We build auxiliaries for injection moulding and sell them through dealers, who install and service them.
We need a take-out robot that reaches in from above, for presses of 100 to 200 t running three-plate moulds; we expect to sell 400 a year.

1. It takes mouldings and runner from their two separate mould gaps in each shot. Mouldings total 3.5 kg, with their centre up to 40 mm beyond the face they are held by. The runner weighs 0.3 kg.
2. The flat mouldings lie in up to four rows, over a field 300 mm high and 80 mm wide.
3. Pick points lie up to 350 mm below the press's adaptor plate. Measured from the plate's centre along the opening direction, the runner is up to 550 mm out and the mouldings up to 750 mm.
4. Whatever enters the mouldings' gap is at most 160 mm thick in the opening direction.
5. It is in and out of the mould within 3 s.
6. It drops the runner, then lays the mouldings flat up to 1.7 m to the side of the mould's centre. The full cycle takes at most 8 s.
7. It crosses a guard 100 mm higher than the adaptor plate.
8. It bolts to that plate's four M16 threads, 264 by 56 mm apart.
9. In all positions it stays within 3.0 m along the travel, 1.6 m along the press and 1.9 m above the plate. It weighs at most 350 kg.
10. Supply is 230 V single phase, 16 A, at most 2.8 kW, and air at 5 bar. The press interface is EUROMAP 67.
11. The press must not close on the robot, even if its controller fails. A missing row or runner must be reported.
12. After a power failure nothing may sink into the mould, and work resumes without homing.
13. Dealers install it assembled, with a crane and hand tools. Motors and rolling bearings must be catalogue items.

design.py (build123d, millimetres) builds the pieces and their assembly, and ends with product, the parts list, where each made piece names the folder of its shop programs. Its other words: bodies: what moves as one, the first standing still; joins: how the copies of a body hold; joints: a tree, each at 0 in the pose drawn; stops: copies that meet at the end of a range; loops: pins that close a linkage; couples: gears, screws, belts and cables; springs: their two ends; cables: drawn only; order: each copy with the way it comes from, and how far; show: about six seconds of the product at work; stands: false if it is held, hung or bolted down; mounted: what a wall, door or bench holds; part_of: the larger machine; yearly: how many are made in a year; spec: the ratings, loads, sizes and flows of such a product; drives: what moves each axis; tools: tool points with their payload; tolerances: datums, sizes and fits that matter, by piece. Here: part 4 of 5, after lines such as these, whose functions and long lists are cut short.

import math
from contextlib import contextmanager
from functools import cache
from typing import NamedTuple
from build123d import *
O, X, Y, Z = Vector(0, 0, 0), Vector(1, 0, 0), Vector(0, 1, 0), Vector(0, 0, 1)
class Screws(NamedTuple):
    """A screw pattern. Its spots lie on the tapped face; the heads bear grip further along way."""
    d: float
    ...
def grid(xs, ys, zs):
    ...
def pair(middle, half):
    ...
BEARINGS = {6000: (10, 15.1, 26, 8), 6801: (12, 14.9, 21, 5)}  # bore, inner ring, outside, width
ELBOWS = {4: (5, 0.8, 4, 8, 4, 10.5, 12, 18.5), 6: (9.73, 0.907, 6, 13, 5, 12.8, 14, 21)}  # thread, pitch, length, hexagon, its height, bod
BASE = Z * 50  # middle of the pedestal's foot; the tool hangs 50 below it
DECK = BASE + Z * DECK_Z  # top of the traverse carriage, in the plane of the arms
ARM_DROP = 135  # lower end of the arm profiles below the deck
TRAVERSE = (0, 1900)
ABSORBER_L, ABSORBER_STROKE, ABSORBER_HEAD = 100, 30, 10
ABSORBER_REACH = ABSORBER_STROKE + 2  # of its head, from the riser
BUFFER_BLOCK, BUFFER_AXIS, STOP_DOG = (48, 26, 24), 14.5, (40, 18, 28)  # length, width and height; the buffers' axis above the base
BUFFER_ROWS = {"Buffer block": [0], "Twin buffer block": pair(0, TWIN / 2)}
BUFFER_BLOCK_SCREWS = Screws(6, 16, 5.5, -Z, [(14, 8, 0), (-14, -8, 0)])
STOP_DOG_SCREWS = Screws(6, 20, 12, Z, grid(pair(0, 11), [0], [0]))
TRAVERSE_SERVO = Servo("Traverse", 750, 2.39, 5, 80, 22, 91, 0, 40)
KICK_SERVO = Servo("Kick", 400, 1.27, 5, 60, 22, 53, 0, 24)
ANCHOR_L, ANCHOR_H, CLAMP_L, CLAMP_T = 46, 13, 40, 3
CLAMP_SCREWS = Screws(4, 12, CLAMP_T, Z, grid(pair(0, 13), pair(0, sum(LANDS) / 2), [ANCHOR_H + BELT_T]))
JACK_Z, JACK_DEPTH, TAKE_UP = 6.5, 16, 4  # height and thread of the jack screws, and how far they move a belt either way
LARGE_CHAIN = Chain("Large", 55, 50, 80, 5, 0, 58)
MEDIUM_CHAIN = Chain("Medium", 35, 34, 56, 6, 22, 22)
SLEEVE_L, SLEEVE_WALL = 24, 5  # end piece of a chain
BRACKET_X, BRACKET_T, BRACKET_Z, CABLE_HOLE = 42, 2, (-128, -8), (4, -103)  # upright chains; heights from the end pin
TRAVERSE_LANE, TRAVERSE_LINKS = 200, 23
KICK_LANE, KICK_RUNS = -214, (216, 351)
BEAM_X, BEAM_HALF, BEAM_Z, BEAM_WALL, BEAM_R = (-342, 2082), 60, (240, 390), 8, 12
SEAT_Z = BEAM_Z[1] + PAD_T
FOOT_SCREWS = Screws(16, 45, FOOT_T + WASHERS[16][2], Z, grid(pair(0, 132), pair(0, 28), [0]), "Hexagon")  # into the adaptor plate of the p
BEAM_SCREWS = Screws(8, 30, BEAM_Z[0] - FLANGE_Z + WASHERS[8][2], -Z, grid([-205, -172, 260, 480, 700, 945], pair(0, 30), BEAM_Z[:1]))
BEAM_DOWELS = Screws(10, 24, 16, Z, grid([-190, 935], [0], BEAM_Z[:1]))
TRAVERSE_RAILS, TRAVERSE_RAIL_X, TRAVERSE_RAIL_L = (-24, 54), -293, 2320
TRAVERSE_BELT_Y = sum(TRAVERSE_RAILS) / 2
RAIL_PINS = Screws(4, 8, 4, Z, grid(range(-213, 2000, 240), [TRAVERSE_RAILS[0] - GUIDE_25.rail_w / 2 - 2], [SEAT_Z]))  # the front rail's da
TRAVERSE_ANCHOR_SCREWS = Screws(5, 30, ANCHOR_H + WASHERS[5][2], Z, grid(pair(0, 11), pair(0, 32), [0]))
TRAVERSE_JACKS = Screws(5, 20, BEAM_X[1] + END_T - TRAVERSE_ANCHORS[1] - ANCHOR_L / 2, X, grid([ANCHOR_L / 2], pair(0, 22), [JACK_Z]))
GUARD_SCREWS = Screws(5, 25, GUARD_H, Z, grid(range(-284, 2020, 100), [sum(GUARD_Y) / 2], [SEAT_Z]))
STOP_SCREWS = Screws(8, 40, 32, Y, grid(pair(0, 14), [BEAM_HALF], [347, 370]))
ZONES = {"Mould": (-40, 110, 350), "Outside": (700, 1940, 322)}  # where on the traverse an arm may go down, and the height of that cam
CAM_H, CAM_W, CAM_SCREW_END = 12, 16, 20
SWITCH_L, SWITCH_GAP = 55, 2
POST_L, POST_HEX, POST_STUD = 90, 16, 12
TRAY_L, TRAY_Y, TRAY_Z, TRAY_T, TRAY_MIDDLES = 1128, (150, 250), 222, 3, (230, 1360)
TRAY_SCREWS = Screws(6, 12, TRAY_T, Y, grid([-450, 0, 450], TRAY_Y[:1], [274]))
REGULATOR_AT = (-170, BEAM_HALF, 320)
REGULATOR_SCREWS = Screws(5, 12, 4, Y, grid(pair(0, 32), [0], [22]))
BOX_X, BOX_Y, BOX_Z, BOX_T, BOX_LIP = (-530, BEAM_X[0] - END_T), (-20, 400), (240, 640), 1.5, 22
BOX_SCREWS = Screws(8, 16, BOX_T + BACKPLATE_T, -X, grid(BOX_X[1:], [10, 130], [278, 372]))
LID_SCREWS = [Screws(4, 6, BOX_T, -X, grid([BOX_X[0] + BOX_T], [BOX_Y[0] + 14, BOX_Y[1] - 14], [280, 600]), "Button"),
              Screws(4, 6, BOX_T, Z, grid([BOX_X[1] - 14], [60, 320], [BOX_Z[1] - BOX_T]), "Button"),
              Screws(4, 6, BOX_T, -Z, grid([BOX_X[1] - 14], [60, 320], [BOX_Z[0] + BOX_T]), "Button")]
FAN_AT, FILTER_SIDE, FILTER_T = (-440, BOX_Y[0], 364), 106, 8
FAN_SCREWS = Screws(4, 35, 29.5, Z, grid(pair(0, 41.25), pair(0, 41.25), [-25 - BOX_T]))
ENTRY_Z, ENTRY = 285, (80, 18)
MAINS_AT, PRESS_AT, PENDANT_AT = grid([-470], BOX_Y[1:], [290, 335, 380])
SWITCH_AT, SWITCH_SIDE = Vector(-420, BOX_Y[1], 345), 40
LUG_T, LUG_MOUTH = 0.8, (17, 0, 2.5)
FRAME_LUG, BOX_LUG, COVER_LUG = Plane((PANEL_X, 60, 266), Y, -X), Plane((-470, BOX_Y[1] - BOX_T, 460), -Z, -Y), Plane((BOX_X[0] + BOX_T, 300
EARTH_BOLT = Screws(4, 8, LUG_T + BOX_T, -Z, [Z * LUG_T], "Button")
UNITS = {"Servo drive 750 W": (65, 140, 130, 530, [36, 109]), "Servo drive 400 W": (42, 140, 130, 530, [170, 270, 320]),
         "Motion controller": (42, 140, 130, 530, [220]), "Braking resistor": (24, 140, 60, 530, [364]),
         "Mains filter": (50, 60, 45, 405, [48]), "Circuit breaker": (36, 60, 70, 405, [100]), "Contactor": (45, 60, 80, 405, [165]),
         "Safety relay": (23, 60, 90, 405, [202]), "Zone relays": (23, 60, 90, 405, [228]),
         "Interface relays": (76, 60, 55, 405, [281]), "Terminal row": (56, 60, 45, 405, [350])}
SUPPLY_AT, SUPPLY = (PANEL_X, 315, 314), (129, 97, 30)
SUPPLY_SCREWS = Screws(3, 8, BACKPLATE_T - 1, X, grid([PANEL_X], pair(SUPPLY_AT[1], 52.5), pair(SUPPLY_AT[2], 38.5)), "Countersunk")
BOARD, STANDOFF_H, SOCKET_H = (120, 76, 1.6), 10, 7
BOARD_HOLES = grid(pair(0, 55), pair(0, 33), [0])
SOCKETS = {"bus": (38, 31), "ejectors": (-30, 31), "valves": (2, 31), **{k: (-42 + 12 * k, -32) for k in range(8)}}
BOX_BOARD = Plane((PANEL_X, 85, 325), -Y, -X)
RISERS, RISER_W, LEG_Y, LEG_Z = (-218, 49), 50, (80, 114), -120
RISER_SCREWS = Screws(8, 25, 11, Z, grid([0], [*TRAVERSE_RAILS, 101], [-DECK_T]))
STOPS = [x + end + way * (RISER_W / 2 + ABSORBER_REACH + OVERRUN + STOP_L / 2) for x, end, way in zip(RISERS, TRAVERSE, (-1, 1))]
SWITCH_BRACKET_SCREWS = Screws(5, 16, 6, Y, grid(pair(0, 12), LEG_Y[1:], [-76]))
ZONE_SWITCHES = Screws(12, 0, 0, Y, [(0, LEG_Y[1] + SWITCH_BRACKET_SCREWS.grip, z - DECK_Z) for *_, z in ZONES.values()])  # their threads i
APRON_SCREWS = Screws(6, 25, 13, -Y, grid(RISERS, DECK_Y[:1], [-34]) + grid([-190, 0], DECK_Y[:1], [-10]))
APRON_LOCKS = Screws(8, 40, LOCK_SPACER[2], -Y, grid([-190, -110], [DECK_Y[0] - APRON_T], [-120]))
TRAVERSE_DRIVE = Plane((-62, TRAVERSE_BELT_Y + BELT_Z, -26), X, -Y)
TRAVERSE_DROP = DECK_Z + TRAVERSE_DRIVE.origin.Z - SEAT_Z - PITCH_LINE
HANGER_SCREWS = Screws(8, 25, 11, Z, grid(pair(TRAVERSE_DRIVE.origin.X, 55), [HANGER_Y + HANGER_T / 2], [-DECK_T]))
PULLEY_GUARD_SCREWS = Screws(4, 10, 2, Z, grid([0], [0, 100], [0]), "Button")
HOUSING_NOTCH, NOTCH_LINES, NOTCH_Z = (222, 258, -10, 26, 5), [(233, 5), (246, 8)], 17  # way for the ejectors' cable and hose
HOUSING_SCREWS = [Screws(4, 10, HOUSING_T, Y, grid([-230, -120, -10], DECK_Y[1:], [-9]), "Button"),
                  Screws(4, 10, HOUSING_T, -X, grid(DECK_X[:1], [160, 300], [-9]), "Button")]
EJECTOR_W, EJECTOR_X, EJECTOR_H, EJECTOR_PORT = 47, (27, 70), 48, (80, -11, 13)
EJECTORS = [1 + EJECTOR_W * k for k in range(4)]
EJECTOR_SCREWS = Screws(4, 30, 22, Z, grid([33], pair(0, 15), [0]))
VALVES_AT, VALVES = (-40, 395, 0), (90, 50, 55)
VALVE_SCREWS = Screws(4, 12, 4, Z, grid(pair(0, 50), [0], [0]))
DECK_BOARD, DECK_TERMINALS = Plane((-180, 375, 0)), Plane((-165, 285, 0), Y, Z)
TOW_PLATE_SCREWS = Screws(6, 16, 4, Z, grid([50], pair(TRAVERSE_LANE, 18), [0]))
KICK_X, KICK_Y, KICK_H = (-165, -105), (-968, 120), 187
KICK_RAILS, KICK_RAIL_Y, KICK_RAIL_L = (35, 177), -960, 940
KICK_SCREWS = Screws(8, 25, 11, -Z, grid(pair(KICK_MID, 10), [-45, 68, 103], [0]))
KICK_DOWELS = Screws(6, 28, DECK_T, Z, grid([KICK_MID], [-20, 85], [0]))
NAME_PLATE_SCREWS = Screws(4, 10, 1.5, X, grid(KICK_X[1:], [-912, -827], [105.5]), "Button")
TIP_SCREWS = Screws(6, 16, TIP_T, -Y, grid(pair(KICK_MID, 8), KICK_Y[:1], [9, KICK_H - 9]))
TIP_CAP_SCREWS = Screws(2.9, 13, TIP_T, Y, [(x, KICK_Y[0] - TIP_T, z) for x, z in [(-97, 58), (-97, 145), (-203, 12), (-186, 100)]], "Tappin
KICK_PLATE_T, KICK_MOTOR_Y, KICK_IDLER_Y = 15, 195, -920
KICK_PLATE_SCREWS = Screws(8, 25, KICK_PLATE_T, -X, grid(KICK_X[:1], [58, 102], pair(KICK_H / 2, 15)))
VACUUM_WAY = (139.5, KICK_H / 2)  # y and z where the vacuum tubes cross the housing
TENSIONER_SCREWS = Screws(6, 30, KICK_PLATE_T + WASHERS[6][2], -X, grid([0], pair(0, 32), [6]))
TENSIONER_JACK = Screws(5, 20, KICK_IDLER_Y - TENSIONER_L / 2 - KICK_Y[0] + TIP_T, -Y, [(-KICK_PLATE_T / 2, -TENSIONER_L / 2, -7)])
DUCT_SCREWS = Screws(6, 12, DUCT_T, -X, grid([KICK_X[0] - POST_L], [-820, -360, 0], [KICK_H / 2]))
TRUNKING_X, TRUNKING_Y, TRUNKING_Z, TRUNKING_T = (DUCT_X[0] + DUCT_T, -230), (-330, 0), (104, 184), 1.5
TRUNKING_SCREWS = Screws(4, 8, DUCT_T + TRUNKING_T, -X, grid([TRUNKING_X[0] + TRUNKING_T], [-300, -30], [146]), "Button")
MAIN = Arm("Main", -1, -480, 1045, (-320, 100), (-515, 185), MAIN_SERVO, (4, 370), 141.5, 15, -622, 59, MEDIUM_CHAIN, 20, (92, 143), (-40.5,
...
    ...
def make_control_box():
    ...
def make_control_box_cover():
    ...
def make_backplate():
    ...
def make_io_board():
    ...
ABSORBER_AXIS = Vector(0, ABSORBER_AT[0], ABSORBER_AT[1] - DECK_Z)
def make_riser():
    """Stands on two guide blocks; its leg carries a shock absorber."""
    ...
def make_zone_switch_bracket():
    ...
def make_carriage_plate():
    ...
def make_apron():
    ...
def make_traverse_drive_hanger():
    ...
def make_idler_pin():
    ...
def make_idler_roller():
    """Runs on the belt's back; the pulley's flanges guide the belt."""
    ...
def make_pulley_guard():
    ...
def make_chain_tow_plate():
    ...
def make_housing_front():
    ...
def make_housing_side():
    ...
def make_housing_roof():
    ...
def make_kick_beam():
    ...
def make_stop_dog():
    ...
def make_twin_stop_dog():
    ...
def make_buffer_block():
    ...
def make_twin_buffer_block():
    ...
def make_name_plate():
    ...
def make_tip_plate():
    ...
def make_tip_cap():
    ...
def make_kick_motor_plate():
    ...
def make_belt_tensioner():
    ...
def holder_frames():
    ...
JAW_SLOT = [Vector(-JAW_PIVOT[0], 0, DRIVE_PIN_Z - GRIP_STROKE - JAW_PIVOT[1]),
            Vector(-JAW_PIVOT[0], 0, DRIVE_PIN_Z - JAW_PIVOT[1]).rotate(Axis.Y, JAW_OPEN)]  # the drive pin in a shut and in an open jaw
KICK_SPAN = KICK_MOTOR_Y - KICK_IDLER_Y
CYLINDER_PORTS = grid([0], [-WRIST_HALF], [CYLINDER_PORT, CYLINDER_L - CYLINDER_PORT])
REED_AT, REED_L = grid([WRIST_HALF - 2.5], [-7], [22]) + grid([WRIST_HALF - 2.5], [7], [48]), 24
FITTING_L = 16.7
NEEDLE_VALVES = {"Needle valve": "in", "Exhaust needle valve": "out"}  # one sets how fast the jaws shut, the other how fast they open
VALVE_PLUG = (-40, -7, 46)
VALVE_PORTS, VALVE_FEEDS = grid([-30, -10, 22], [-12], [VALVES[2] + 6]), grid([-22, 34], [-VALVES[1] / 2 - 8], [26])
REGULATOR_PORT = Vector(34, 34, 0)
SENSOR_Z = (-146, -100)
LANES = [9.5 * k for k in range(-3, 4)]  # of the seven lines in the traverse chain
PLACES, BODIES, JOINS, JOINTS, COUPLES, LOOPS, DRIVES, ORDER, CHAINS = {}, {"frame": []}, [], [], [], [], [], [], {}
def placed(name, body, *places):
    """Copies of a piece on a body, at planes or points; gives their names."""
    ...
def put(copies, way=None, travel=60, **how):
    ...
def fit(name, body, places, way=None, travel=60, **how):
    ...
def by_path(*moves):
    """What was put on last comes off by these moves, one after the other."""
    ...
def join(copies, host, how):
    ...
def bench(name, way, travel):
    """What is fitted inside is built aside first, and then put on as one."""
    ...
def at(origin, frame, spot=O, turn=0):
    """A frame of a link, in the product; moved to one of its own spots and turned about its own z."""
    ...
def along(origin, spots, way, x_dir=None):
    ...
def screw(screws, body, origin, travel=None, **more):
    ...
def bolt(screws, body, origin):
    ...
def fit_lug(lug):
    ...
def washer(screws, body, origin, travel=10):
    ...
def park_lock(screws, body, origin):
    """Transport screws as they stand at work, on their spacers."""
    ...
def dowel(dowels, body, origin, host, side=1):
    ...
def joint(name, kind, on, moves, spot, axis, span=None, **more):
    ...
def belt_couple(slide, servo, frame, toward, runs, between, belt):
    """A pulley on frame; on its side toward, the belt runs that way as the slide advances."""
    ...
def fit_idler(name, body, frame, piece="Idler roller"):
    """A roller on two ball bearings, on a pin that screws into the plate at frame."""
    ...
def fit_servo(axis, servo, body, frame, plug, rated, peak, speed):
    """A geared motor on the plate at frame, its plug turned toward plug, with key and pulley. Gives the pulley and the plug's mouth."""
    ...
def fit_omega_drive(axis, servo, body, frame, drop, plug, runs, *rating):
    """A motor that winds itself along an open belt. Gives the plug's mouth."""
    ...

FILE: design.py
def fit_board(body, frame):
    fit("Board standoff", body, [at(O, frame, spot) for spot in BOARD_HOLES], frame.z_dir, 20)
    fit("IO board", body, [at(O, frame, Z * STANDOFF_H)], frame.z_dir)
    screw(moved(Screws(3, 6, BOARD[2], Z, BOARD_HOLES, "Button"), at(O, frame, Z * STANDOFF_H)), body, O)


def fit_switch(body, tip, seat, way):
    """An inductive switch, locked by a nut on seat. Gives the place where its lead leaves."""
    fit("Proximity switch", body, along(O, [tip], way), way, SWITCH_L)
    fit("Switch nut", body, along(O, [seat], way, Z), way, 30)
    return tip + way * SWITCH_L


def chain_headings(chain, links, ahead, across):
    """The heading of each link of a chain whose moving pin lies ahead of and across from its fixed pin."""
    straight, lean = links / 2, 0
    for _ in range(80):
        headings = [min(max((k + 1 - straight) * 180 / chain.bend, 0), 180 - lean) for k in range(links)]
        straight += (ahead / chain.pitch - sum(math.cos(math.radians(h)) for h in headings)) / 2
        lean += math.degrees(across / chain.pitch - sum(math.sin(math.radians(h)) for h in headings)) / max(links - straight - chain.bend + 2, 1)
    return headings


def chain_angles(name, travel=0):
    chain, links, ahead, across, _, gain = CHAINS[name][:6]
    headings = chain_headings(chain, links, ahead + gain * travel, across)
    return [b - a for a, b in zip([0] + headings, headings)]


def moving_end(frame, pin):
    return Plane(pin, -frame.x_dir, -frame.z_dir)


def fit_chain(slide, axis, chain, links, frame, pin, fixed, moving):
    """The links between a fixed end on frame and a moving end at pin, snapped together one by one."""
    name, (ahead, _, across) = f"{slide} chain", frame.to_local_coords(pin)
    mouth = chain.height / 2 + SLEEVE_L + 2
    stations = [(fixed, frame.origin - frame.x_dir * mouth, frame.x_dir)]
    CHAINS[name] = chain, links, ahead, across, slide, frame.x_dir.dot(axis), stations
    link, on, about = frame, fixed, Axis(O, -frame.y_dir)
    for k, angle in enumerate(chain_angles(name), 1):
        link, body = Plane(link.origin + link.x_dir * chain.pitch * (k > 1), link.x_dir.rotate(about, angle), link.z_dir.rotate(about, angle)), f"{name} {k}"
        fit(f"{chain.name} chain link", body, [link], in_place="opened")  # the cheeks spring over the pivots
        back = 8 if k > 1 or axis == Z else 0.5  # a level chain's first link lies on its tray
        joint(body, "hinge", on, body, link.origin, about.direction, (-back - angle, 180 / chain.bend + 3 - angle), limp=True)
        stations.append((body, link.origin + link.x_dir * chain.pitch / 2, link.x_dir))
        on = body
    LOOPS.append({"between": [on, moving], "at": list(pin), "axis": list(about.direction)})
    stations.append((moving, pin - frame.x_dir * mouth, -frame.x_dir))


PLUGS, LEADS = {}, {}


def build_frame():
    fit("Pedestal", "frame", [BASE])  # built on a stand; on the press, a ring spanner reaches the same screws from the foot's open ends
    washer(FOOT_SCREWS, "frame", BASE, 230)
    screw(FOOT_SCREWS, "frame", BASE, 280, hosted=True, finish="blackened steel")
    with bench("beam weldment", Z, 60):  # MIG, stitched along the pads
        fit("Traverse beam", "frame", [BASE])
        for name, way in (("Front rail pad", Z), ("Rear rail pad", Z), ("Box end plate", -X), ("Far end plate", X)):
            join(fit(name, "frame", [BASE], way), "Traverse beam-1", "weld")
    washer(BEAM_SCREWS, "frame", BASE, 230)
    screw(BEAM_SCREWS, "frame", BASE, 260)
    dowel(BEAM_DOWELS, "frame", BASE, "Pedestal-1", -1)
    dowel(RAIL_PINS, "frame", BASE, "Front rail pad-1")
    fit("Traverse rail", "frame", [at(BASE, rail) for rail in TRAVERSE_RAIL_FRAMES], Z)
    screw(moved(rail_screws(*RAILS["Traverse"]), *TRAVERSE_RAIL_FRAMES), "frame", BASE)
    fit("Traverse block", "carriage", [BASE + spot for spot in grid(RISERS, TRAVERSE_RAILS, [SEAT_Z])], -X, 460)
    fit("Rail guard", "frame", [BASE], Z)
    screw(GUARD_SCREWS, "frame", BASE)
    anchors = [at(BASE, anchor) for anchor in TRAVERSE_ANCHOR_FRAMES]
    fit("Traverse belt anchor", "frame", anchors, Z)
    washer(moved(TRAVERSE_ANCHOR_SCREWS, *anchors), "frame", O)
    screw(moved(TRAVERSE_ANCHOR_SCREWS, *anchors), "frame", O)
    fit("Traverse belt", "frame", anchors[:1], Z)
    fit("Belt clamp", "frame", anchors, Z)
    screw(moved(CLAMP_SCREWS, *anchors), "frame", O)
    screw(moved(TRAVERSE_JACKS, anchors[1]), "frame", O)
    join(fit("Beam end cap", "frame", [BASE], X), "Far end plate-1", "snap")
    for x in STOPS:
        fit("Traverse stop", "frame", [BASE + X * x], Y)
        screw(STOP_SCREWS, "frame", BASE + X * x)
    for zone in ZONES:
        fit(f"{zone} zone cam", "frame", [BASE], Y)
        screw(cam_screws(zone), "frame", BASE)
    fit("Filter regulator", "frame", [BASE + REGULATOR_AT], Y)
    screw(REGULATOR_SCREWS, "frame", BASE + REGULATOR_AT)
    for x in TRAY_MIDDLES:
        fit("Tray post", "frame", along(BASE + X * x, TRAY_SCREWS.at(-POST_L), Y), Y, 30)
        fit("Chain tray", "frame", [BASE + X * x], Y)
        screw(TRAY_SCREWS, "frame", BASE + X * x)
    fit("Large chain fixed end", "frame", [at(BASE, TRAVERSE_CHAIN_ENDS[0])], Z)
    screw(TRAY_CHAIN_SCREWS, "frame", BASE)


def build_control_box():
    fan = Plane(BASE + FAN_AT, X, -Y)
    with bench("control box", -X, 60):
        fit("Control box", "frame", [BASE])
        for screws in LID_SCREWS:
            join(fit("Clinch nut", "frame", along(BASE, screws.at(-BOX_T), -screws.way), -screws.way, 10), "Control box-1", "press")
        fit("Cable entry grommet", "frame", along(BASE, [(BOX_X[1], TRAVERSE_LANE, ENTRY_Z)], -X, Y), -X, 20)
        with bench("backplate", -X, 200):
            fit("Backplate", "frame", [BASE])
            fit("Power supply", "frame", [BASE + SUPPLY_AT], -X)
            screw(SUPPLY_SCREWS, "frame", BASE)
            fit_board("frame", at(BASE, BOX_BOARD))
            for name, frames in UNIT_FRAMES.items():
                fit(name, "frame", [at(BASE, frame) for frame in frames], -X, 150)
                screw(moved(unit_screws(UNITS[name][1]), *frames), "frame", BASE)
        by_path(X * -26, Z * 420)
    screw(BOX_SCREWS, "frame", BASE)
    fit("Fan", "frame", [at(O, fan, Z * FAN_SCREWS.spots[0][2])], Y, 12)
    fit("Fan filter", "frame", [fan], -Y)
    bolt(moved(FAN_SCREWS, fan), "frame", O)
    fit("Main switch", "frame", along(BASE, [SWITCH_AT], Y, X), -Y, 32)
    fit("Main switch nut", "frame", along(BASE, [SWITCH_AT], Y), Y, 32)
    fit_lug(FRAME_LUG)
    screw(FRAME_EARTH, "frame", BASE)
    fit_lug(BOX_LUG)
    bolt(moved(EARTH_BOLT, BOX_LUG), "frame", BASE)
    for name, nut, spots in (("Cable gland", "Gland nut", [MAINS_AT, PRESS_AT]), ("Pendant socket", "Socket nut", [PENDANT_AT])):
        fit(name, "frame", along(BASE, spots, Y), Y, 20)
        fit(nut, "frame", along(BASE - Y * BOX_T, spots, -Y), -Y, 20)
    with bench("control box cover", -X, 200):
        fit("Control box cover", "frame", [BASE])
        fit_lug(COVER_LUG)
        bolt(moved(EARTH_BOLT, COVER_LUG), "frame", BASE)
    for screws in LID_SCREWS:
        screw(screws, "frame", BASE)

def build_kick_beam():
    body = "carriage"
    fit("Kick beam", body, [DECK])
    fit("Kick rail", body, [at(DECK, rail) for rail in KICK_RAIL_FRAMES], X)
    screw(moved(rail_screws(*RAILS["Kick"]), *KICK_RAIL_FRAMES), body, DECK)
    for arm in (RUNNER, MAIN):
        spots = grid(KICK_X[1:], [arm.face + arm.side * y for y in KICK_BLOCKS], KICK_RAILS)
        fit("Kick block", f"{arm.name.lower()} carriage", along(DECK, spots, X, Y), -Y, 950)
    fit("Stop dog", body, [at(DECK, dog) for dog in KICK_STOPS], X)
    screw(moved(STOP_DOG_SCREWS, *KICK_STOPS), body, DECK)
    fit("Name plate", body, [DECK], X)
    screw(NAME_PLATE_SCREWS, body, DECK)
    fit("Tip plate", body, [DECK], -Y)
    screw(TIP_SCREWS, body, DECK)
    with bench("kick drives", -X, 30):
        fit("Kick motor plate", body, [DECK])
        pulleys = {}
        for arm in (MAIN, RUNNER):
            axis = f"{arm.name.lower()} kick"
            pulleys[arm], PLUGS[axis] = fit_servo(axis, KICK_SERVO, body, at(DECK, kick_drive(arm)), Y, 300, 900, 1200)
    screw(KICK_PLATE_SCREWS, body, DECK)
    for arm in (MAIN, RUNNER):
        axis, drive, slide = f"{arm.name.lower()} kick", at(DECK, kick_drive(arm)), DECK + (KICK_X[0], KICK_IDLER_Y, arm.loop)
        fit("Belt tensioner", body, [slide], -X)
        washer(TENSIONER_SCREWS, body, slide)
        screw(TENSIONER_SCREWS, body, slide)
        roller = fit_idler(f"{axis} idler", body, at(O, drive, Y * KICK_SPAN), "Toothed idler")
        belt = fit("Kick belt", body, [drive], in_place="threaded")[0]  # endless: hung on both pulleys while the tensioner is unscrewed
        screw(TENSIONER_JACK, body, slide)
        belt_couple(axis, KICK_SERVO, drive, Z * -arm.side, Y, [pulleys[arm], belt.replace("Kick belt", "Belt grip")], belt)
        COUPLES.append({"follows": f"{axis} idler", "drive": f"{axis} pulley", "between": [roller, pulleys[arm]], "belt": belt})
    fit("Tip cap", body, [DECK], -Y)
    for spots, aside in ((TIP_CAP_SCREWS.spots[:2], X), (TIP_CAP_SCREWS.spots[2:], -X)):
        screw(TIP_CAP_SCREWS._replace(spots=spots), body, DECK)
        by_path(Y * 15, aside * 80)


def build_carriage():
    body, drive = "carriage", at(DECK, TRAVERSE_DRIVE)
    joint("traverse", "slide", "frame", body, BASE + (0, TRAVERSE_BELT_Y, SEAT_Z), X, TRAVERSE)
    for x, way in zip(RISERS, (-X, X)):
        axis = DECK + X * x + ABSORBER_AXIS
        fit("Riser", body, [DECK + X * x], Z, 100)
        screw(RISER_BLOCK_SCREWS, body, DECK + X * x, 50)
        fit("Shock absorber", body, along(axis, [way * (RISER_W / 2 + ABSORBER_REACH - ABSORBER_STROKE - ABSORBER_HEAD)], way), -way, ABSORBER_L)
        fit("Absorber nut", body, along(axis, [way * -RISER_W / 2], -way, Y), -way, 65)
    leg = DECK + X * RISERS[1]
    fit("Zone switch bracket", body, [leg], Y, 20)
    screw(SWITCH_BRACKET_SCREWS, body, leg)
    for k, seat in enumerate(ZONE_SWITCHES.at(0)):
        LEADS[f"zone {k}"] = fit_switch(body, leg + (0, BEAM_HALF + CAM_H + SWITCH_GAP, seat.Z), leg + seat, Y)
    with bench("carriage", Z, 100):
        fit("Carriage plate", body, [DECK])
        with bench("traverse drive", -Z, 80):
            fit("Traverse drive hanger", body, [DECK])
            PLUGS["traverse"] = fit_omega_drive("traverse", TRAVERSE_SERVO, body, drive, TRAVERSE_DROP, -Z, -X, 340, 1000, 2000)
        screw(HANGER_SCREWS, body, DECK)
        with bench("kick beam", Z, 60):
            build_kick_beam()
        screw(KICK_SCREWS, body, DECK)
        dowel(KICK_DOWELS, body, DECK, "Carriage plate-1", -1)
    screw(moved(RISER_SCREWS, *[X * x for x in RISERS]), body, DECK)
    fit("Traverse belt loop", body, [drive], in_place="threaded")  # part of the open belt, whose far clamp and jacks are only tightened now
    for name, way, screws in (("Apron", -Y, APRON_SCREWS), ("Pulley guard", X, PULLEY_GUARD_SCREWS), ("Chain tow plate", Z, TOW_PLATE_SCREWS)):
        fit(name, body, [DECK], way)
        screw(screws, body, DECK)
    park_lock(APRON_LOCKS, body, DECK)
    fit("Valve manifold", body, [DECK + VALVES_AT], Z)
    screw(VALVE_SCREWS, body, DECK + VALVES_AT)
    fit_board(body, at(DECK, DECK_BOARD))
    fit("Terminal row", body, [at(DECK, DECK_TERMINALS)], Z)
    screw(DECK_TERMINAL_SCREWS, body, DECK)
    for y in EJECTORS:
        ejector, display = put(placed("Vacuum ejector", body, DECK + Y * y) + placed("Ejector display", body, DECK + Y * y), Z)
        join([display], ejector, "glue")
        screw(EJECTOR_SCREWS, body, DECK + Y * y)
    fixed, pin = at(BASE, TRAVERSE_CHAIN_ENDS[0]), BASE + TRAVERSE_CHAIN_ENDS[1].origin
    fit("Large chain moving end", body, [moving_end(fixed, pin)], -Z)
    screw(TOW_CHAIN_SCREWS, body, DECK)
    fit_chain("traverse", X, LARGE_CHAIN, TRAVERSE_LINKS, fixed, pin, "frame", body)


def kick_chain_ends(arm):
    return Plane(DECK + (KICK_LANE, arm.kick_pin, KICK_RUNS[0]), Y * arm.side, Z), DECK + (KICK_LANE, arm.face + arm.side * arm.kick_tow, KICK_RUNS[1])


def build_arm_carriage(arm, *rating):
    name, side, origin = arm.name.lower(), arm.side, DECK + Y * arm.face
    body, tow, shelf = f"{name} carriage", at(origin, tow_frame(arm)), origin + Y * side * (arm.kick_tow - SHELF_BACK)
    joint(f"{name} kick", "slide", "carriage", body, origin + (SADDLE_X[0], 0, KICK_H / 2), Y, arm.kick, **({"after": {"main kick": MAIN.kick[0]}} if arm is RUNNER else {}))
    with bench(body, X, 260):
        fit(f"{arm.name} saddle", body, [origin])
        pieces = ("Twin buffer block" if arm is MAIN else "Buffer block", "Buffer block")
        for piece, holder, ends in zip(pieces, [at(origin, frame) for frame in buffer_blocks(arm)], ((-1, 1), (1,))):
            fit(piece, body, [holder], holder.z_dir)
            screw(moved(BUFFER_BLOCK_SCREWS, holder), body, O)
            rows = [holder.from_local_coords((0, row, BUFFER_AXIS)) for row in BUFFER_ROWS[piece]]
            for way in [holder.x_dir * end for end in ends]:
                fit("End buffer", body, along(way * BUFFER_BLOCK[0] / 2, rows, way), way, 20)
        fit("Chain shelf", body, [shelf], -X)
        screw(SHELF_SCREWS, body, shelf)
        fit("Medium chain moving end", body, [moving_end(*kick_chain_ends(arm))], Z)
        screw(SHELF_CHAIN_SCREWS, body, shelf)
        fit("Lift drive plate", body, [Plane(origin + Z * (1 - side) * LIFT_AT[2], X, Z * side)], X, 110)
        screw(LIFT_PLATE_SCREWS.hand(side), body, origin)
        PLUGS[f"{name} lift"] = fit_omega_drive(f"{name} lift", arm.servo, body, at(origin, lift_drive(arm)), LIFT_DROP, Y * -side, Z, *rating)
        dowel(CHEEK_DOWELS.hand(side), body, origin, f"{arm.name} saddle-1")
        fit("Guide cheek", body, [origin + Y * (side - 1) * CHEEK_MID], X)
        screw(CHEEK_SCREWS.hand(side), body, origin)
        fit("Tow arm", body, [tow], -X)
        screw(moved(TOW_SCREWS, tow), body, O)
        park_lock(moved(TOW_LOCK, tow), body, O)
        spot = origin + (0, side * ARM_SWITCH[0], ARM_SWITCH[1])
        LEADS[name] = fit_switch(body, spot - X * (ARM_HALF + FLAG[2] + SWITCH_GAP), spot + X * SADDLE_X[0], -X)
        fit("Buffer", body, along(origin, [(sum(SADDLE_X) / 2, side * SADDLE_Y[0], SADDLE_BUFFER_Z)], Y * -side), Y * -side, 20)
    screw(SADDLE_BLOCK_SCREWS.hand(side), body, origin)
    fit("Belt block", body, [tow], -X)
    screw(moved(TOWER_SCREWS, tow), body, O, KICK_H + 40)
    fit("Belt grip", body, [tow])
    by_path(tow.z_dir * 3, X * -60)
    screw(moved(GRIP_SCREWS, tow), body, O)


def build_wrist(origin):
    body, pivot = "main arm", origin + PIVOT
    cylinder, rack = Plane(origin + (0, CYLINDER_Y, -ADAPTOR_T), -Y, -Z), origin + (0, CYLINDER_Y, RACK_TOP)
    with bench("wrist", -Z, 45):
        fit("Wrist housing", body, [origin])
        for way in (X, -X):
            seat = along(pivot, [way * (WRIST_HALF - BEARINGS[6801][3])], way)
            outer = placed("Bearing 6801 outer ring", body, *seat)
            put(outer + placed("Bearing 6801 inner ring", "tool", *seat), way, 20)
            join(outer, "Wrist housing-1", "press")
        for k in (1, 2):  # the second screw locks the first
            fit("Wrist stop screw", body, along(origin, [WRIST_STOP + Y * (k * STOP_SCREW_L - WRIST_GAP)], Y), Y, 85)
        fit("Wrist damper", body, along(origin, [WRIST_DAMPER], -Y), -Y, 45)
        with bench("wrist cylinder", Z, 150):
            put(placed("Wrist cylinder", body, cylinder) + placed("Wrist cylinder rod", "rack", at(O, cylinder, Z * FLIP_STROKE)))
            fit("Wrist rack", "rack", [rack], -Z, 20)
            join(fit("Reed switch", body, [at(O, cylinder, spot) for spot in REED_AT], -Y, 15), "Wrist cylinder-1", "clamp")
            fit("Elbow 6", body, along(O, [cylinder.from_local_coords(port) for port in CYLINDER_PORTS], X, Z), X, 20)
        fit("Wrist adaptor", body, [origin], Z)
        screw(CYLINDER_SCREWS, body, origin)
        fit("Wrist pinion", "tool", [Plane(pivot, Y, X)], -Y)
        for way in (X, -X):
            fit("Wrist spacer", "tool", along(pivot, [way * WRIST_HALF], way), way, 10)
        fit("Flip bracket", "tool", [pivot], -Y)
        fit("Wrist shaft", "tool", [Plane(pivot, Y, X)], X, 80)
        join(fit("Spring pin 4x20", "tool", [pivot + (PIN_X[1], 0, -HUB_D / 2)], -Z), "Wrist shaft-1", "press")
        join(fit("Spring pin 4x24", "tool", [pivot + (x, 0, -FORK_R) for x in PIN_X[::2]], -Z), "Wrist shaft-1", "press")
        for z in VACUUM_PORTS:
            fit("Elbow 4", body, along(origin, [(WRIST_HALF, VACUUM_Y, z)], X, Z.rotate(Axis.X, VACUUM_TILT)), X, 25)
            fit("Elbow 4", body, along(origin, [(-WRIST_HALF, VACUUM_Y, z)], -X, Y), -X, 25)
    screw(SPIGOT_SCREWS, body, origin)
    with bench("tool", -Y, 40):
        fit("Tool plate", "tool", [pivot])
        for holder, lead in zip([at(pivot, frame) for frame in holder_frames()], TOOL_LEADS):
            fit("Cup holder", "tool", [holder], -Y)
            screw(moved(HOLDER_SCREWS, holder), "tool", O)
            for x in CUPS:
                put([placed(name, "tool", Plane(holder.from_local_coords((x, 0, LEDGE[1])), X, Y))[0] for name in ("Cup fitting", "Suction cup")], -Y, 30)
            gallery = holder.origin - Y * GALLERY_Z
            fit("Gallery plug", "tool", along(gallery, [X * TOOL_HALF], X), X, 15)
            fit("Elbow 4", "tool", along(gallery, [X * -TOOL_HALF], -X, lead), -X, 25)
    screw(TOOL_SCREWS, "tool", pivot)
    joint("wrist", "hinge", body, "tool", pivot, X, (0, 90))
    joint("wrist rack", "slide", body, "rack", rack, Z, (0, FLIP_STROKE))
    COUPLES.append({"follows": "wrist rack", "drive": "wrist", "ratio": FLIP_STROKE / 90, "between": ["Wrist rack-1", "Wrist pinion-1"]})
    DRIVES.append({"joint": "wrist", "by": ["Wrist cylinder-1", "Wrist cylinder rod-1"], "rated": 10, "peak": 12.5, "speed": 225})


TOOL_LEADS = [Z.rotate(Axis.X, angle) for angle in (145, 180, 0, 35)]  # the way in which each holder's elbow points
GRIPPER = DECK + (0, RUNNER.face + CELL_MID, -ARM_DROP - ARM_CAP_T)


def build_gripper(origin):
    body, top = "runner arm", GRIPPER
    with bench("gripper", -Z, 45):
        fit("Gripper body", body, [top])
        fit("Gripper spring", body, [top + Z * (GRIPPER_TOP - BORE_DEPTH)], Z)
        with bench("gripper piston", Z, 90):
            fit("Gripper piston", "piston", [top])
            fit("Piston seal", "piston", [top + Z * RING_Z], Z, 15)
        for side, jaw in ((1, "outer jaw"), (-1, "inner jaw")):
            pivot, about = top + (side * JAW_PIVOT[0], 0, JAW_PIVOT[1]), Axis(O, Y * -side)
            frame = Plane(pivot, (X * side).rotate(about, JAW_OPEN), Z.rotate(about, JAW_OPEN))
            fit("Gripper jaw", jaw, [frame], X * side, 40)
            joint(jaw, "hinge", body, jaw, pivot, Y * side, (0, JAW_OPEN))
            LOOPS.append({"type": "slot", "between": [jaw, "piston"], "at": list(top + Z * DRIVE_PIN_Z), "axis": [0, 1, 0],
                          "along": list((frame.from_local_coords(JAW_SLOT[1]) - frame.from_local_coords(JAW_SLOT[0])).normalized())})
        dowel(Screws(3, 24, 12, Y, grid(pair(0, JAW_PIVOT[0]), [0], JAW_PIVOT[1:])), body, top, "Gripper body-1")
        dowel(Screws(3, 10, 5, Y, [(0, 0, DRIVE_PIN_Z)]), "piston", top, "Gripper piston-1")
        fit("Sealing ring", body, [top + Z * GRIPPER_TOP], Z, 10)
        fit("Gripper stem", body, [Plane(top, Y, Z)], Z, 20)
        fit("Gripper foot plate", body, [origin], Z, 20)
        fit("Lead grommet", body, [top + LEAD_AT + Z * ARM_CAP_T], Z, 15)
        fit("Stem nut", body, [top + Z * ARM_CAP_T], Z, 20)
        fit("Straight fitting", body, [top + Z * STEM_STUD], Z, 20)
    screw(ARM_END_SCREWS._replace(way=-Z), body, origin)
    for name, way in zip(NEEDLE_VALVES, (X, -X)):
        fit(name, body, along(top + Z * STEM_PORT, [way * STEM_HEX / 2], way), way, 20)
    fit("Runner sensor", body, [top], X, 20)
    screw(SENSOR_SCREWS, body, top)
    joint("gripper", "slide", body, "piston", top + Z * RING_Z, -Z, (0, GRIP_STROKE))
    DRIVES.append({"joint": "gripper", "by": ["Gripper body-1", "Gripper piston-1"], "rated": 80, "peak": 100, "speed": 80})


def build_arm(arm):
    name, side, carriage = arm.name.lower(), arm.side, DECK + Y * arm.face
    body, holder, origin, chain = f"{name} arm", f"{name} carriage", carriage - Z * ARM_DROP, arm.chain
    out, anchors, top = Y * side, [at(origin, anchor) for anchor in arm_anchors(arm)], origin + Z * arm.length
    fixed, moving = carriage + fixed_bracket(arm), origin + moving_bracket(arm)
    start, pin = Plane(fixed + bracket_pin(chain), Z, -out), moving + bracket_pin(chain)
    joint(f"{name} lift", "slide", holder, body, carriage + (LIFT_RAIL_X, 0, LIFT_AT[2]), Z, arm.lift)
    with bench(body, -out, 40):
        fit(f"{arm.name} arm", body, [origin])
        fit(f"{arm.name} lift rail", body, [at(origin, lift_rail(arm))], out)
        screw(moved(rail_screws(*RAILS[f"{arm.name} lift"]), lift_rail(arm)), body, origin)
        fit(f"{arm.name} lift block", holder, along(carriage, grid([LIFT_RAIL_X], [0], LIFT_BLOCKS), out, Z), -Z, 480)
        dowel(moved(ANCHOR_DOWEL, anchors[0]), body, O, f"{arm.name} arm-1")
        fit("Arm belt anchor", body, anchors, out)
        washer(moved(ARM_ANCHOR_SCREWS, *anchors), body, O)
        screw(moved(ARM_ANCHOR_SCREWS, *anchors), body, O)
        fit(f"{arm.name} lift belt", body, [anchors[side < 0]], out)
        fit("Belt clamp", body, anchors, out)
        screw(moved(CLAMP_SCREWS, *anchors), body, O)
        fit("Arm top cap", body, [Plane(top + Z * ARM_CAP_T * (side < 0), X, Z * side)], Z)
        screw(ARM_END_SCREWS.hand(side), body, top)
        gap = ANCHOR_ENDS[1] - ANCHOR_L / 2
        screw(Screws(5, 20, gap + ARM_CAP_T, Z, [(LIFT_BELT_X, side * JACK_Z, -gap)]), body, top)
        for piece, frames, screws in (("Switch flag", [arm_flag(arm)], FLAG_SCREWS), arm_stops(arm)):
            fit(piece, body, [at(origin, frame) for frame in frames], -X)
            screw(moved(screws, *frames), body, origin)
        if arm is MAIN:
            fit("Slot cover", body, [origin], X)
            screw(SLOT_COVER_SCREWS, body, origin, finish="blackened steel")
    screw(CHEEK_BLOCK_SCREWS.hand(side), holder, carriage)
    fit(f"{arm.name} lift belt loop", holder, [at(carriage, lift_drive(arm))], in_place="threaded")  # part of the open belt, tensioned only now
    (build_wrist if arm is MAIN else build_gripper)(origin)
    with bench(f"{name} cover", X, 130):
        fit(f"{arm.name} cover", holder, [carriage])
        for piece in ("bracket shim", "chain bracket"):
            fit(f"{arm.name} {piece}", holder, [fixed], X)
        fit(f"{arm.name} grommet", holder, along(fixed, [(BRACKET_T, *CABLE_HOLE)], X), -X, 20)
        fit(f"{chain.name} chain fixed end", holder, [start], Z)
        for screws in bracket_screws(chain):
            screw(screws, holder, fixed)
    for screws in COVER_SCREWS:
        screw(screws.hand(side), holder, carriage)
    with bench(f"{name} chain carrier", X, 40):
        fit(f"{arm.name} chain carrier", body, [moving])
        fit(f"{arm.name} chain bracket", body, [moving], X)
        if arm is MAIN:
            fit("Carrier grommet", body, along(moving, [(BRACKET_T, *CABLE_HOLE)], X), -X, 25)
        fit(f"{chain.name} chain moving end", body, [moving_end(start, pin)], Z)
        for screws in bracket_screws(chain):
            screw(screws, body, moving)
    screw(carrier_screws(arm), body, moving)
    fit_chain(f"{name} lift", Z, chain, arm.links, start, pin, holder, body)


def build_covers():
    body = "carriage"
    fit("Tray post", body, along(DECK, DUCT_SCREWS.at(-POST_L), -X, Y), -X, 30)
    with bench("kick duct", -X, 100):
        fit("Kick duct", body, [DECK])
        for arm in (MAIN, RUNNER):
            fit("Medium chain fixed end", body, [kick_chain_ends(arm)[0]], Z)
            screw(duct_chain_screws(arm), body, DECK)
        fit("Trunking", body, [DECK], X, 90)
        bolt(TRUNKING_SCREWS, body, DECK)
    screw(DUCT_SCREWS, body, DECK)
    for arm in (MAIN, RUNNER):
        fit_chain(f"{arm.name.lower()} kick", Y, MEDIUM_CHAIN, arm.kick_links, *kick_chain_ends(arm), body, f"{arm.name.lower()} carriage")
    with bench("housing", Z, 260):  # TIG along the roof's edges, ground smooth
        fit("Housing roof", body, [DECK])
        for name, way in (("Housing front", X), ("Housing side", -X)):
            join(fit(name, body, [DECK], way, 290), "Housing roof-1", "weld")
        fit("Housing grommet", body, [DECK], -Z, 35)
    for screws in HOUSING_SCREWS:
        screw(screws, body, DECK)


build_frame()
build_carriage()
build_arm_carriage(MAIN, 270, 800, 2500)
build_arm_carriage(RUNNER, 140, 420, 2500)
build_arm(MAIN)
build_arm(RUNNER)
build_covers()
build_control_box()


# ================================================================ cables and tubes
CABLES = []
SHEATH, GREY, EARTH, BLUE, GREEN, RED = "black rubber", "grey plastic", "#9bc53d plastic", "#1f5f9e plastic", "#138a46 plastic", "#c8504a plastic"
DUCT_LANE, DUCT_START, SAG = sum(TRUNKING_X) / 2, -20, 6
MAIN_BUNDLE = {"flip": (-3.1, 0), "return": (3.1, 0), "upright": (-5.7, 3.9), "flat": (5.7, 3.9), "main": (5.7, -3.9),
               0: (-2.1, 5), 1: (2.1, 5), 2: (-2.1, -5), 3: (2.1, -5)}  # x and z of each line in the duct; numbers are vacuum lines
RUNNER_BUNDLE = {"grip": (0, 1.8), "held": (-1.6, -1.6), "runner": (1.6, -1.6)}


def run(body, origin, radius, *corners):
    """Stations (body, point, direction) along straight legs that are joined by bends."""
    points = [origin + corner for corner in corners]
    ways = [(b - a).normalized() for a, b in zip(points, points[1:])]
    stations = [(body, points[0], ways[0])]
    for corner, before, after in zip(points[1:], ways, ways[1:]):
        cut = radius * math.tan(math.radians(before.get_angle(after)) / 2)
        stations += [(body, corner - before * cut, before), (body, corner + after * cut, after)]
    return stations + [(body, points[-1], ways[-1])]


def beside(stations, offset):
    """A line that keeps its place in a bundle."""
    line, last = [], stations[0][2]
    for body, point, way in stations:
        offset -= (last + way) * (offset.dot(way) / (1 + last.dot(way)))
        line.append((body, point + offset, way))
        last = way
    return line


def in_chain(slide, offset=O):
    return beside(CHAINS[f"{slide} chain"][-1], offset)


def lay(d, finish, *stretches):
    through = []
    for body, point, way in [station for stretch in stretches for station in stretch]:
        if not through or math.dist(point, through[-1][1]) > 1:
            through.append([body, [round(v, 3) for v in point], [round(v, 5) for v in way]])
    CABLES.append({"d": d, "finish": finish, "through": through})


def socket(board, name):
    return board.from_local_coords((*SOCKETS[name], STANDOFF_H + BOARD[2] + SOCKET_H))


def terminal(unit, k=0, x=0, y=0):
    """A place on the terminal strip of a unit in the control box."""
    return UNIT_FRAMES[unit][k].from_local_coords((x, y, UNITS[unit][2]))


def deck_terminal(k, side):
    """Terminal k of the row on the carriage: lines from outside end on side -1, those to the I/O board on side 1."""
    return DECK_TERMINALS.from_local_coords((side * 16, 22 - 11 * k, UNITS["Terminal row"][2]))


def lay_box_wiring():
    large, small, control, row, safety = "Servo drive 750 W", "Servo drive 400 W", "Motion controller", "Terminal row", "Safety relay"
    zone, relays = "Zone relays", "Interface relays"
    drives = [(large, 0), (large, 1), (small, 0), (small, 1), (small, 2)]
    supply = [Vector(SUPPLY_AT) + (-16, 7 - SUPPLY[0] / 2, z) for z in (-25, 25)]
    mains = [(SWITCH_AT + (-SWITCH_SIDE / 2, -25, 12), terminal("Circuit breaker", 0, 0, -20)),
             (terminal("Circuit breaker", 0, 0, 20), terminal("Mains filter", 0, 0, 20)), (terminal("Mains filter", 0, 10, -20), terminal("Contactor", 0, 0, -20)),
             (terminal("Mains filter", 0, -10, -20), supply[0]), (terminal("Contactor", 0, 8, 20), terminal(large, 0, 8, 55)),
             *[(terminal(*a, -6, 55), terminal(*b, 6, 55)) for a, b in zip(drives, drives[1:])], (terminal(large, 1, 0, 30), terminal("Braking resistor", 0, 0, 30))]
    nodes = [*drives[:3], (control, 0), *drives[3:]]
    low = [(supply[1], terminal(row, 0, 0, -20)), (terminal(row, 0, 0, 20), terminal(control, 0, -6, -55)), (terminal(row, 0, 14, 8), terminal(safety, 0, 0, 8)),
           (terminal(safety, 0, 0, 20), terminal("Contactor", 0, 0, 8)), (terminal(safety), terminal(relays)),
           (terminal(safety, 0, 5, 25), terminal(small, 0, 0, -55)), (terminal(safety, 0, -5, 25), terminal(control, 0, 0, -45)),
           (terminal(control, 0, 6, -55), socket(BOX_BOARD, "bus")),
           (socket(BOX_BOARD, "ejectors"), terminal(relays, 0, 20, -20)), (socket(BOX_BOARD, "valves"), terminal(relays, 0, 10, -20)),
           (terminal(row, 0, 14, 20), terminal(zone, 0, 0, 20)), (terminal(zone, 0, 0, -20), terminal(relays, 0, 0, -20)),
           (terminal(safety, 0, 5, -10), terminal(zone, 0, -5, -10)), (terminal(zone, 0, 0, 10), terminal(large, 0, 0, -55)),  # the traverse's safe torque off
           *[(terminal(*a, -6, -20), terminal(*b, 6, -20)) for a, b in zip(nodes, nodes[1:])]]
    inputs = [(socket(BOX_BOARD, k), terminal(relays, 0, 8 * k - 28, 20)) for k in range(8)]
    for d, finish, x, links in ((5, SHEATH, -514, mains), (4, BLUE, -505, low), (3, BLUE, -495, inputs)):
        for a, b in links:
            lay(d, finish, run("frame", BASE, 3.4 * d, a, (x, a.Y, a.Z), (x, b.Y, b.Z), b))
    start, end = Vector(PRESS_AT), terminal(relays, 0, -15, -20)
    lay(10, GREY, run("frame", BASE, 33, start + Y * 27, start - Y * 30, (start.X, end.Y, end.Z), end))
    for pin, end in ((Z * -4, terminal(safety, 0, 0, -20)), (X * -4, terminal(control, 0, 0, 10)), (X * 4, terminal(row))):
        start = PENDANT_AT + pin
        lay(4, GREY, run("frame", BASE, 13, start - Y * 9, start - Y * 30, (min(start.X, end.X - 28), end.Y, end.Z), end))
    for finish, z in ((RED, 0), (SHEATH, -5)):
        fan, end = Vector(FAN_AT) + (0, BOX_T + 25, z), terminal(row, 0, 14, z - 8)
        lay(2, finish, run("frame", BASE, 12, fan, (fan.X, 300, fan.Z), (fan.X, end.Y, end.Z), end))
    start, end = Vector(MAINS_AT), SWITCH_AT - Y * (BOX_T + SWITCH_SIDE)
    lay(10, GREY, run("frame", BASE, 33, start + Y * 27, (start.X, end.Y - 40, start.Z), end - Y * 40, end))
    a, b = terminal("Mains filter"), terminal(row, 0, -14, 0)
    lay(3, EARTH, run("frame", BASE, 12, a, (-458, a.Y, a.Z), (-458, b.Y, b.Z), b))
    for lug, place in ((FRAME_LUG, -16), (COVER_LUG, -8), (BOX_LUG, 8)):
        start, end = terminal(row, 0, -14, place), lug.from_local_coords(LUG_MOUTH)
        near = end + lug.x_dir * 20
        lay(3, EARTH, run("frame", BASE, 12, start, start - X * 30, near + lug.z_dir * 30, near, end))


def traverse_line(k, rise, source=None):
    """Line k of the traverse chain, from its unit in the box (or from the regulator) to where it rises through the carriage at x = rise."""
    y, chain = TRAVERSE_LANE + LANES[k], in_chain("traverse", Y * LANES[k] + Z * SAG)
    floor, (x, _, z), leave = TRAY_Z + TRAY_T + 4.5, chain[0][1] - BASE, chain[-1][1] - DECK
    if source == "terminals":
        top = terminal("Terminal row", 0, 0, -10)
        head = [top, (-490, top.Y, top.Z), (-490, y, ENTRY_Z + 50), (-490, y, ENTRY_Z), (-300, y, ENTRY_Z), (-180, y, floor)]
    elif source:
        top = UNIT_FRAMES[source[0]][source[1]].from_local_coords((0, -UNITS[source[0]][1] / 2, 124))
        head = [top, top - Z * 25, (top.X, y, ENTRY_Z + 50), (top.X, y, ENTRY_Z), (-300, y, ENTRY_Z), (-180, y, floor)]
    else:
        top = REGULATOR_PORT + REGULATOR_AT
        head = [top, top + X * 30, (90, y, top.Z), (240, y, floor)]
    turn, back = 17 + LANES[k], 312 + LANES[k]
    tray = run("frame", BASE, 28, *head, (x - 110, y, floor), (x - 25, y, z), (x, y, z))
    return tray + chain, [leave, (turn, y, leave.Z), (turn, back, leave.Z), (rise, back, leave.Z)]


def kick_line(arm, radius, height, turn, lane):
    """From the duct's mouth, at height, up through its window at y = turn, and through an arm's kick chain."""
    chain = in_chain(f"{arm.name.lower()} kick", X * lane)
    mouth = chain[0][1] - DECK
    return run("carriage", DECK, radius, (DUCT_LANE, DUCT_START, height), (DUCT_LANE, turn, height), (DUCT_LANE + 12, turn, mouth.Z),
               mouth - Y * arm.side * 14, mouth) + chain


def into_duct(d, start, line):
    """From a socket or port that looks up, to a line's place in the duct."""
    end = line[0][1] - DECK
    return run("carriage", DECK, 4 * d, start, (start.X, start.Y, 60 + end.Z / 4), (end.X, 245, end.Z), end)

def lay_motor_cables():
    large, small, middle = "Servo drive 750 W", "Servo drive 400 W", TRAVERSE_DRIVE.origin.X - 4
    for k, source, plug in ((0, (large, 0), "traverse"), (5, (small, 1), "runner kick"), (6, (small, 2), "main kick")):
        end = PLUGS[plug] - DECK
        line, under = traverse_line(k, end.X, source)
        lay(8, SHEATH, line, run("carriage", DECK, 25, *(under if end.Z > 0 else under[:-1]), (end.X, under[-1][1], end.Z), end))
    for k, source, arm, height, turn in ((1, (large, 1), MAIN, 136, -455), (2, (small, 0), RUNNER, 156, -400)):
        (line, under), kick, origin = traverse_line(k, middle, source), kick_line(arm, 26, height, turn, 14), DECK + Y * arm.face
        leave, end, loop = kick[-1][1] - origin, PLUGS[f"{arm.name.lower()} lift"] - origin, arm.side * -32
        over = [(leave.X, loop, leave.Z)] if arm is MAIN else [leave - Y * 20, (leave.X + 10, loop, 326)]
        lay(8, SHEATH, line, run("carriage", DECK, 26, *under, (*under[-1][:2], height), (DUCT_LANE, 250, height), kick[0][1] - DECK), kick,
            run(kick[-1][0], origin, 26, leave, *over, (end.X, loop, end.Z), end))
    (line, under), end = traverse_line(3, middle, "terminals"), deck_terminal(4, -1)
    lay(8, GREY, line, run("carriage", DECK, 26, *under, (*under[-1][:2], 75), (end.X, end.Y, 75), end))
    for k, (name, d) in enumerate(((0, 3), (1, 3), (2, 3), (3, 3), ("bus", 5))):
        start, end = deck_terminal(k, 1), socket(DECK_BOARD, name)
        lay(d, GREY, run("carriage", DECK, 3.4 * d, start, start + Z * 20, (end.X, end.Y, start.Z + 20), end))
    feed, onward = (Vector(VALVES_AT) + spot for spot in VALVE_FEEDS)
    line, under = traverse_line(4, feed.X)
    lay(8, SHEATH, line, run("carriage", DECK, 26, *under, (*under[-1][:2], feed.Z), feed))
    bank, end, (cable, _), (hose, _), z = EJECTORS[-1] + EJECTOR_W / 2, socket(DECK_BOARD, "ejectors"), *NOTCH_LINES, NOTCH_Z
    lay(8, SHEATH, run("carriage", DECK, 26, onward, (onward.X, 320, onward.Z), (-15, 290, z), (-15, hose, z), (58, hose, z), (58, bank, z)))
    lay(5, SHEATH, run("carriage", DECK, 17, (40, bank, z), (40, cable, z), (-2, cable, z), (-2, cable, 80), (-60, 270, 95), (end.X, end.Y, 70), end))
    start, end = socket(DECK_BOARD, "valves"), Vector(VALVES_AT) + VALVE_PLUG
    lay(5, SHEATH, run("carriage", DECK, 17, start, (start.X, start.Y, end.Z), (start.X + 28, end.Y, end.Z), end))


def lift_line(arm, radius, height, turn):
    """The middle of an arm's bundle: through both chains and the carriage. Also gives how many stations lead to the carriage."""
    name, side, origin = arm.name.lower(), arm.side, DECK + Y * arm.face
    kick, lift = kick_line(arm, radius, height, turn, -8), in_chain(f"{name} lift")
    leave, mouth, way = kick[-1][1] - origin, lift[0][1] - origin, fixed_bracket(arm) + (0, *CABLE_HOLE)
    down = [(leave.X, side * -3, leave.Z), (leave.X, side * -3, 298)] if arm is MAIN else [leave - Y * 20, (leave.X, 3, 305)]
    inside = run(f"{name} carriage", origin, radius, leave, *down, (-49, side * 6.5, 298), (-49, side * 6.5, way.Z), (-49, way.Y, way.Z),
                 (mouth.X, way.Y, way.Z), mouth - Z * 12, mouth)
    return kick + inside + lift, len(kick) + 4


def lay_switch_leads(arm, line, k):
    name = arm.name.lower()
    body, leave, way = line[-1]
    lay(3, SHEATH, into_duct(3, deck_terminal(k, -1), line), line, run(body, O, 10, leave, leave + way * 22, LEADS[name] - X * 70, LEADS[name]))
    start, end = deck_terminal(k + 1, -1), LEADS[f"zone {k // 2}"] - DECK
    x, y, z, behind = -79, 340 - 3 * k, 58 + 2 * k, end.Y + 13 + 2 * k
    lay(3, SHEATH, run("carriage", DECK, 11, start, (start.X, start.Y, z), (x, y, z), (x, y, -85), (end.X, behind, -85), (end.X, behind, end.Z), end))


def lay_main_arm_lines():
    body, origin = "main arm", DECK + (0, MAIN.face, -ARM_DROP)
    middle, reach = lift_line(MAIN, 24, 114, -495)
    leave, way, cell = middle[-1][1] - origin, moving_bracket(MAIN) + (0, *CABLE_HOLE), -CELL_MID
    middle += run(body, origin, 24, leave, leave - Z * 12, (leave.X, way.Y, way.Z), (0, way.Y, way.Z), (0, way.Y, TUBES_IN[1] - 8), (0, cell, TUBES_IN[0] + 18),
                  (0, cell, TUBES_OUT[1] - 8), (37, cell, TUBES_OUT[0] + 28), (42, cell, TUBES_OUT[0] + 8))
    lines = {name: beside(middle, Vector(x, 0, z)) for name, (x, z) in MAIN_BUNDLE.items()}

    def tail(name, d, *corners):
        _, point, heading = lines[name][-1]
        return lines[name] + run(body, origin, 3.4 * d, point - origin, point - origin + heading * 1.5 * d, *corners)

    *_, high, long = ELBOWS[6]
    x, (upper, lower) = WRIST_HALF + high, (long - ADAPTOR_T - z for *_, z in CYLINDER_PORTS)
    for name, port, corners in (("flip", 0, [(x, CYLINDER_Y + 12, -5), (x, CYLINDER_Y + 12, -30), (x, CYLINDER_Y, lower + 12), (x, CYLINDER_Y, lower)]),
                                ("return", 1, [(x, CYLINDER_Y, upper + 10), (x, CYLINDER_Y, upper)])):
        lay(6, BLUE, into_duct(6, Vector(VALVES_AT) + VALVE_PORTS[port], lines[name]), tail(name, 6, *corners))
    for k, (name, (deep, across, down)) in enumerate(zip(("flat", "upright"), REED_AT)):
        end = Vector(-across, CYLINDER_Y - deep - 5, -ADAPTOR_T - down)
        twin = into_duct(3, socket(DECK_BOARD, 4 + k), lines[name]) + tail(name, 3, (36, 10 - 4 * k, 5), (36, 10 - 4 * k, end.Z + 14), end + Z * 14, end)
        for way, finish in ((-X, RED), (X, BLUE)):  # the cores part at the plug and at the switch
            lay(1.2, finish, beside(twin, way * 2.5)[:1], beside(twin, way * 0.9)[1:-2], [(body, origin + end + way * 1.9, -Z)])
    *_, high, long = ELBOWS[4]
    for k, (y, port, lead, (row, _)) in enumerate(zip(EJECTORS, VACUUM_PORTS, TOOL_LEADS, CUP_ROWS)):
        start, end, step = Vector(EJECTOR_PORT) + Y * y, lines[k][0][1] - DECK, 4.3 * (3 - k)
        x, across = start.X + 15 + step, VACUUM_WAY[0] - 6.45 + step
        drop = [(x, start.Y, -15 - 4 * k)] if step else []
        head = run("carriage", DECK, 13, start, (x, start.Y, start.Z), *drop, (x, across, -27), (2, across, -27), (2, across, VACUUM_WAY[1]),
                   (end.X, across, VACUUM_WAY[1]), (end.X, 40, end.Z), end)
        tilt, elbow = Z.rotate(Axis.X, VACUUM_TILT), Vector(WRIST_HALF + high, VACUUM_Y, port)
        bend = elbow + tilt * (long + 12 + 5.2 * k)
        lay(4, GREEN, head, tail(k, 4, (bend.X + 4, bend.Y, 5), bend, elbow + tilt * long))
        x, holder = -52 - step, Vector(-TOOL_HALF - high, TOOL_FACE - GALLERY_Z, TOOL_MID + row)
        back, near = VACUUM_Y + long + 14, holder + lead * (long + 6)
        lay(4, GREY, run(body, origin, 13, (-elbow.X, VACUUM_Y + long, port), (-elbow.X, back, port), (x, back, PIVOT.Z), (x, PIVOT.Y + 26, PIVOT.Z)),
            run("tool", origin + PIVOT, 13, (x, -26, 0), (near.X, near.Y, 0), near, holder + lead * long))
    lay_switch_leads(MAIN, lines["main"][:reach], 0)


def lay_runner_arm_lines():
    body, origin = "runner arm", DECK + (0, RUNNER.face, -ARM_DROP)
    middle, reach = lift_line(RUNNER, 16, 172, -365)
    leave = middle[-1][1] - origin
    middle += run(body, origin, 16, leave, (leave.X, leave.Y, RUNNER_WAY + 26), (leave.X - 4, CELL_MID, RUNNER_WAY), (4, CELL_MID, RUNNER_WAY), (4, CELL_MID, 110))
    lines = {name: beside(middle, Vector(x, 0, z)) for name, (x, z) in RUNNER_BUNDLE.items()}
    air, lead = (lines[name][-1][1] - GRIPPER for name in ("grip", "held"))
    top = Z * (STEM_STUD + FITTING_L)
    lay(4, SHEATH, into_duct(4, Vector(VALVES_AT) + VALVE_PORTS[2], lines["grip"]), lines["grip"], run(body, GRIPPER, 40, air, air - Z * 20, top + Z * 20, top))
    lay(3, SHEATH, into_duct(3, socket(DECK_BOARD, 6), lines["held"]), lines["held"],
        run(body, GRIPPER, 10, lead, lead - Z * 20, LEAD_AT + Z * 30, LEAD_AT - Z * 4, (22, -13, -17), (38, -13, -52), (18, 0, -72), (18, 0, SENSOR_Z[1])))
    lay_switch_leads(RUNNER, lines["runner"][:reach], 2)


lay_box_wiring()
lay_motor_cables()
lay_main_arm_lines()
lay_runner_arm_lines()


# ================================================================ the take-out cycle
def cycle(*moves):
    pose, frames = {}, []
    for seconds, goal in moves:
        rolling = {name: slide for name, (*_, slide, _, _) in CHAINS.items() if slide in goal}
        steps = max([1] + [math.ceil(abs(goal[slide] - pose.get(slide, 0)) / (2 * CHAINS[name][0].pitch)) for name, slide in rolling.items()])
        for step in range(1, steps + 1):
            move = {axis: pose.get(axis, 0) + (to - pose.get(axis, 0)) * step / steps for axis, to in goal.items()}
            for name, slide in rolling.items():
                turns = [now - drawn for now, drawn in zip(chain_angles(name, move[slide]), chain_angles(name))]
                move.update({f"{name} {k}": turn for k, turn in enumerate(turns, 1) if k not in (1, len(turns) - 1)})
            eased = [math.acos(1 - 2 * k / steps) / math.pi for k in (step - 1, step)]
            frames.append({"move": {k: round(v, 3) for k, v in move.items()}, "seconds": round(seconds * (eased[1] - eased[0]), 3), "steady": True})
        pose.update(goal)
    return frames


SHOW = cycle((0.7, {"main lift": -480, "runner lift": -520}),  # dive into the open mould
             (0.4, {"main kick": -200, "runner kick": -100}),  # reach for the mouldings and the runner
             (0.2, {"gripper": GRIP_STROKE}),
             (0.4, {"main kick": -60, "runner kick": -30}),  # strip them off
             (0.7, {"main lift": 175, "runner lift": 175}),  # both arms up, over the guard: the press may close
             (1.2, {"traverse": 1210}),
             (0.4, {"gripper": 0, "wrist": 90}),  # drop the runner, tip the tool flat
             (0.6, {"main lift": -400}),  # set the mouldings down
             (0.6, {"main lift": 175}),
             (1.2, {"traverse": 0, "main kick": 0, "runner kick": 0, "wrist": 0}),
             (0.4, {"main lift": 0, "runner lift": 0}))  # the mould is open again

if __name__ == "__main__":
    assembly = Compound(children=[
        *[place * make_pedestal() for place in PLACES["Pedestal"]],  # Pedestal
        *[place * make_traverse_beam() for place in PLACES["Traverse beam"]],  # Traverse beam
        *[place * make_front_rail_pad() for place in PLACES["Front rail pad"]],  # Front rail pad
        *[place * make_rear_rail_pad() for place in PLACES["Rear rail pad"]],  # Rear rail pad
        *[place * make_box_end_plate() for place in PLACES["Box end plate"]],  # Box end plate
        *[place * make_far_end_plate() for place in PLACES["Far end plate"]],  # Far end plate
        *[place * make_beam_end_cap() for place in PLACES["Beam end cap"]],  # Beam end cap
        *[place * make_rail_guard() for place in PLACES["Rail guard"]],  # Rail guard
        *[place * make_traverse_stop() for place in PLACES["Traverse stop"]],  # Traverse stop
        *[place * make_traverse_belt_anchor() for place in PLACES["Traverse belt anchor"]],  # Traverse belt anchor
        *[place * make_arm_belt_anchor() for place in PLACES["Arm belt anchor"]],  # Arm belt anchor
        *[place * make_belt_clamp() for place in PLACES["Belt clamp"]],  # Belt clamp
        *[place * make_mould_zone_cam() for place in PLACES["Mould zone cam"]],  # Mould zone cam
        *[place * make_outside_zone_cam() for place in PLACES["Outside zone cam"]],  # Outside zone cam
        *[place * make_switch_flag() for place in PLACES["Switch flag"]],  # Switch flag
        *[place * make_tray_post() for place in PLACES["Tray post"]],  # Tray post
        *[place * make_chain_tray() for place in PLACES["Chain tray"]],  # Chain tray
        *[place * make_control_box() for place in PLACES["Control box"]],  # Control box
        *[place * make_control_box_cover() for place in PLACES["Control box cover"]],  # Control box cover
        *[place * make_backplate() for place in PLACES["Backplate"]],  # Backplate
        *[place * make_io_board() for place in PLACES["IO board"]],  # IO board
        *[place * make_riser() for place in PLACES["Riser"]],  # Riser
        *[place * make_zone_switch_bracket() for place in PLACES["Zone switch bracket"]],  # Zone switch bracket
        *[place * make_carriage_plate() for place in PLACES["Carriage plate"]],  # Carriage plate
        *[place * make_apron() for place in PLACES["Apron"]],  # Apron
        *[place * make_traverse_drive_hanger() for place in PLACES["Traverse drive hanger"]],  # Traverse drive hanger
        *[place * make_idler_pin() for place in PLACES["Idler pin"]],  # Idler pin
        *[place * make_idler_roller() for place in PLACES["Idler roller"]],  # Idler roller
        *[place * make_pulley_guard() for place in PLACES["Pulley guard"]],  # Pulley guard
        *[place * make_chain_tow_plate() for place in PLACES["Chain tow plate"]],  # Chain tow plate
        *[place * make_housing_front() for place in PLACES["Housing front"]],  # Housing front
        *[place * make_housing_side() for place in PLACES["Housing side"]],  # Housing side
        *[place * make_housing_roof() for place in PLACES["Housing roof"]],  # Housing roof
        *[place * make_kick_beam() for place in PLACES["Kick beam"]],  # Kick beam
        *[place * make_stop_dog() for place in PLACES["Stop dog"]],  # Stop dog
        *[place * make_twin_stop_dog() for place in PLACES["Twin stop dog"]],  # Twin stop dog
        *[place * make_buffer_block() for place in PLACES["Buffer block"]],  # Buffer block
        *[place * make_twin_buffer_block() for place in PLACES["Twin buffer block"]],  # Twin buffer block
        *[place * make_name_plate() for place in PLACES["Name plate"]],  # Name plate
        *[place * make_tip_plate() for place in PLACES["Tip plate"]],  # Tip plate
        *[place * make_tip_cap() for place in PLACES["Tip cap"]],  # Tip cap
        *[place * make_kick_motor_plate() for place in PLACES["Kick motor plate"]],  # Kick motor plate
        *[place * make_belt_tensioner() for place in PLACES["Belt tensioner"]],  # Belt tensioner
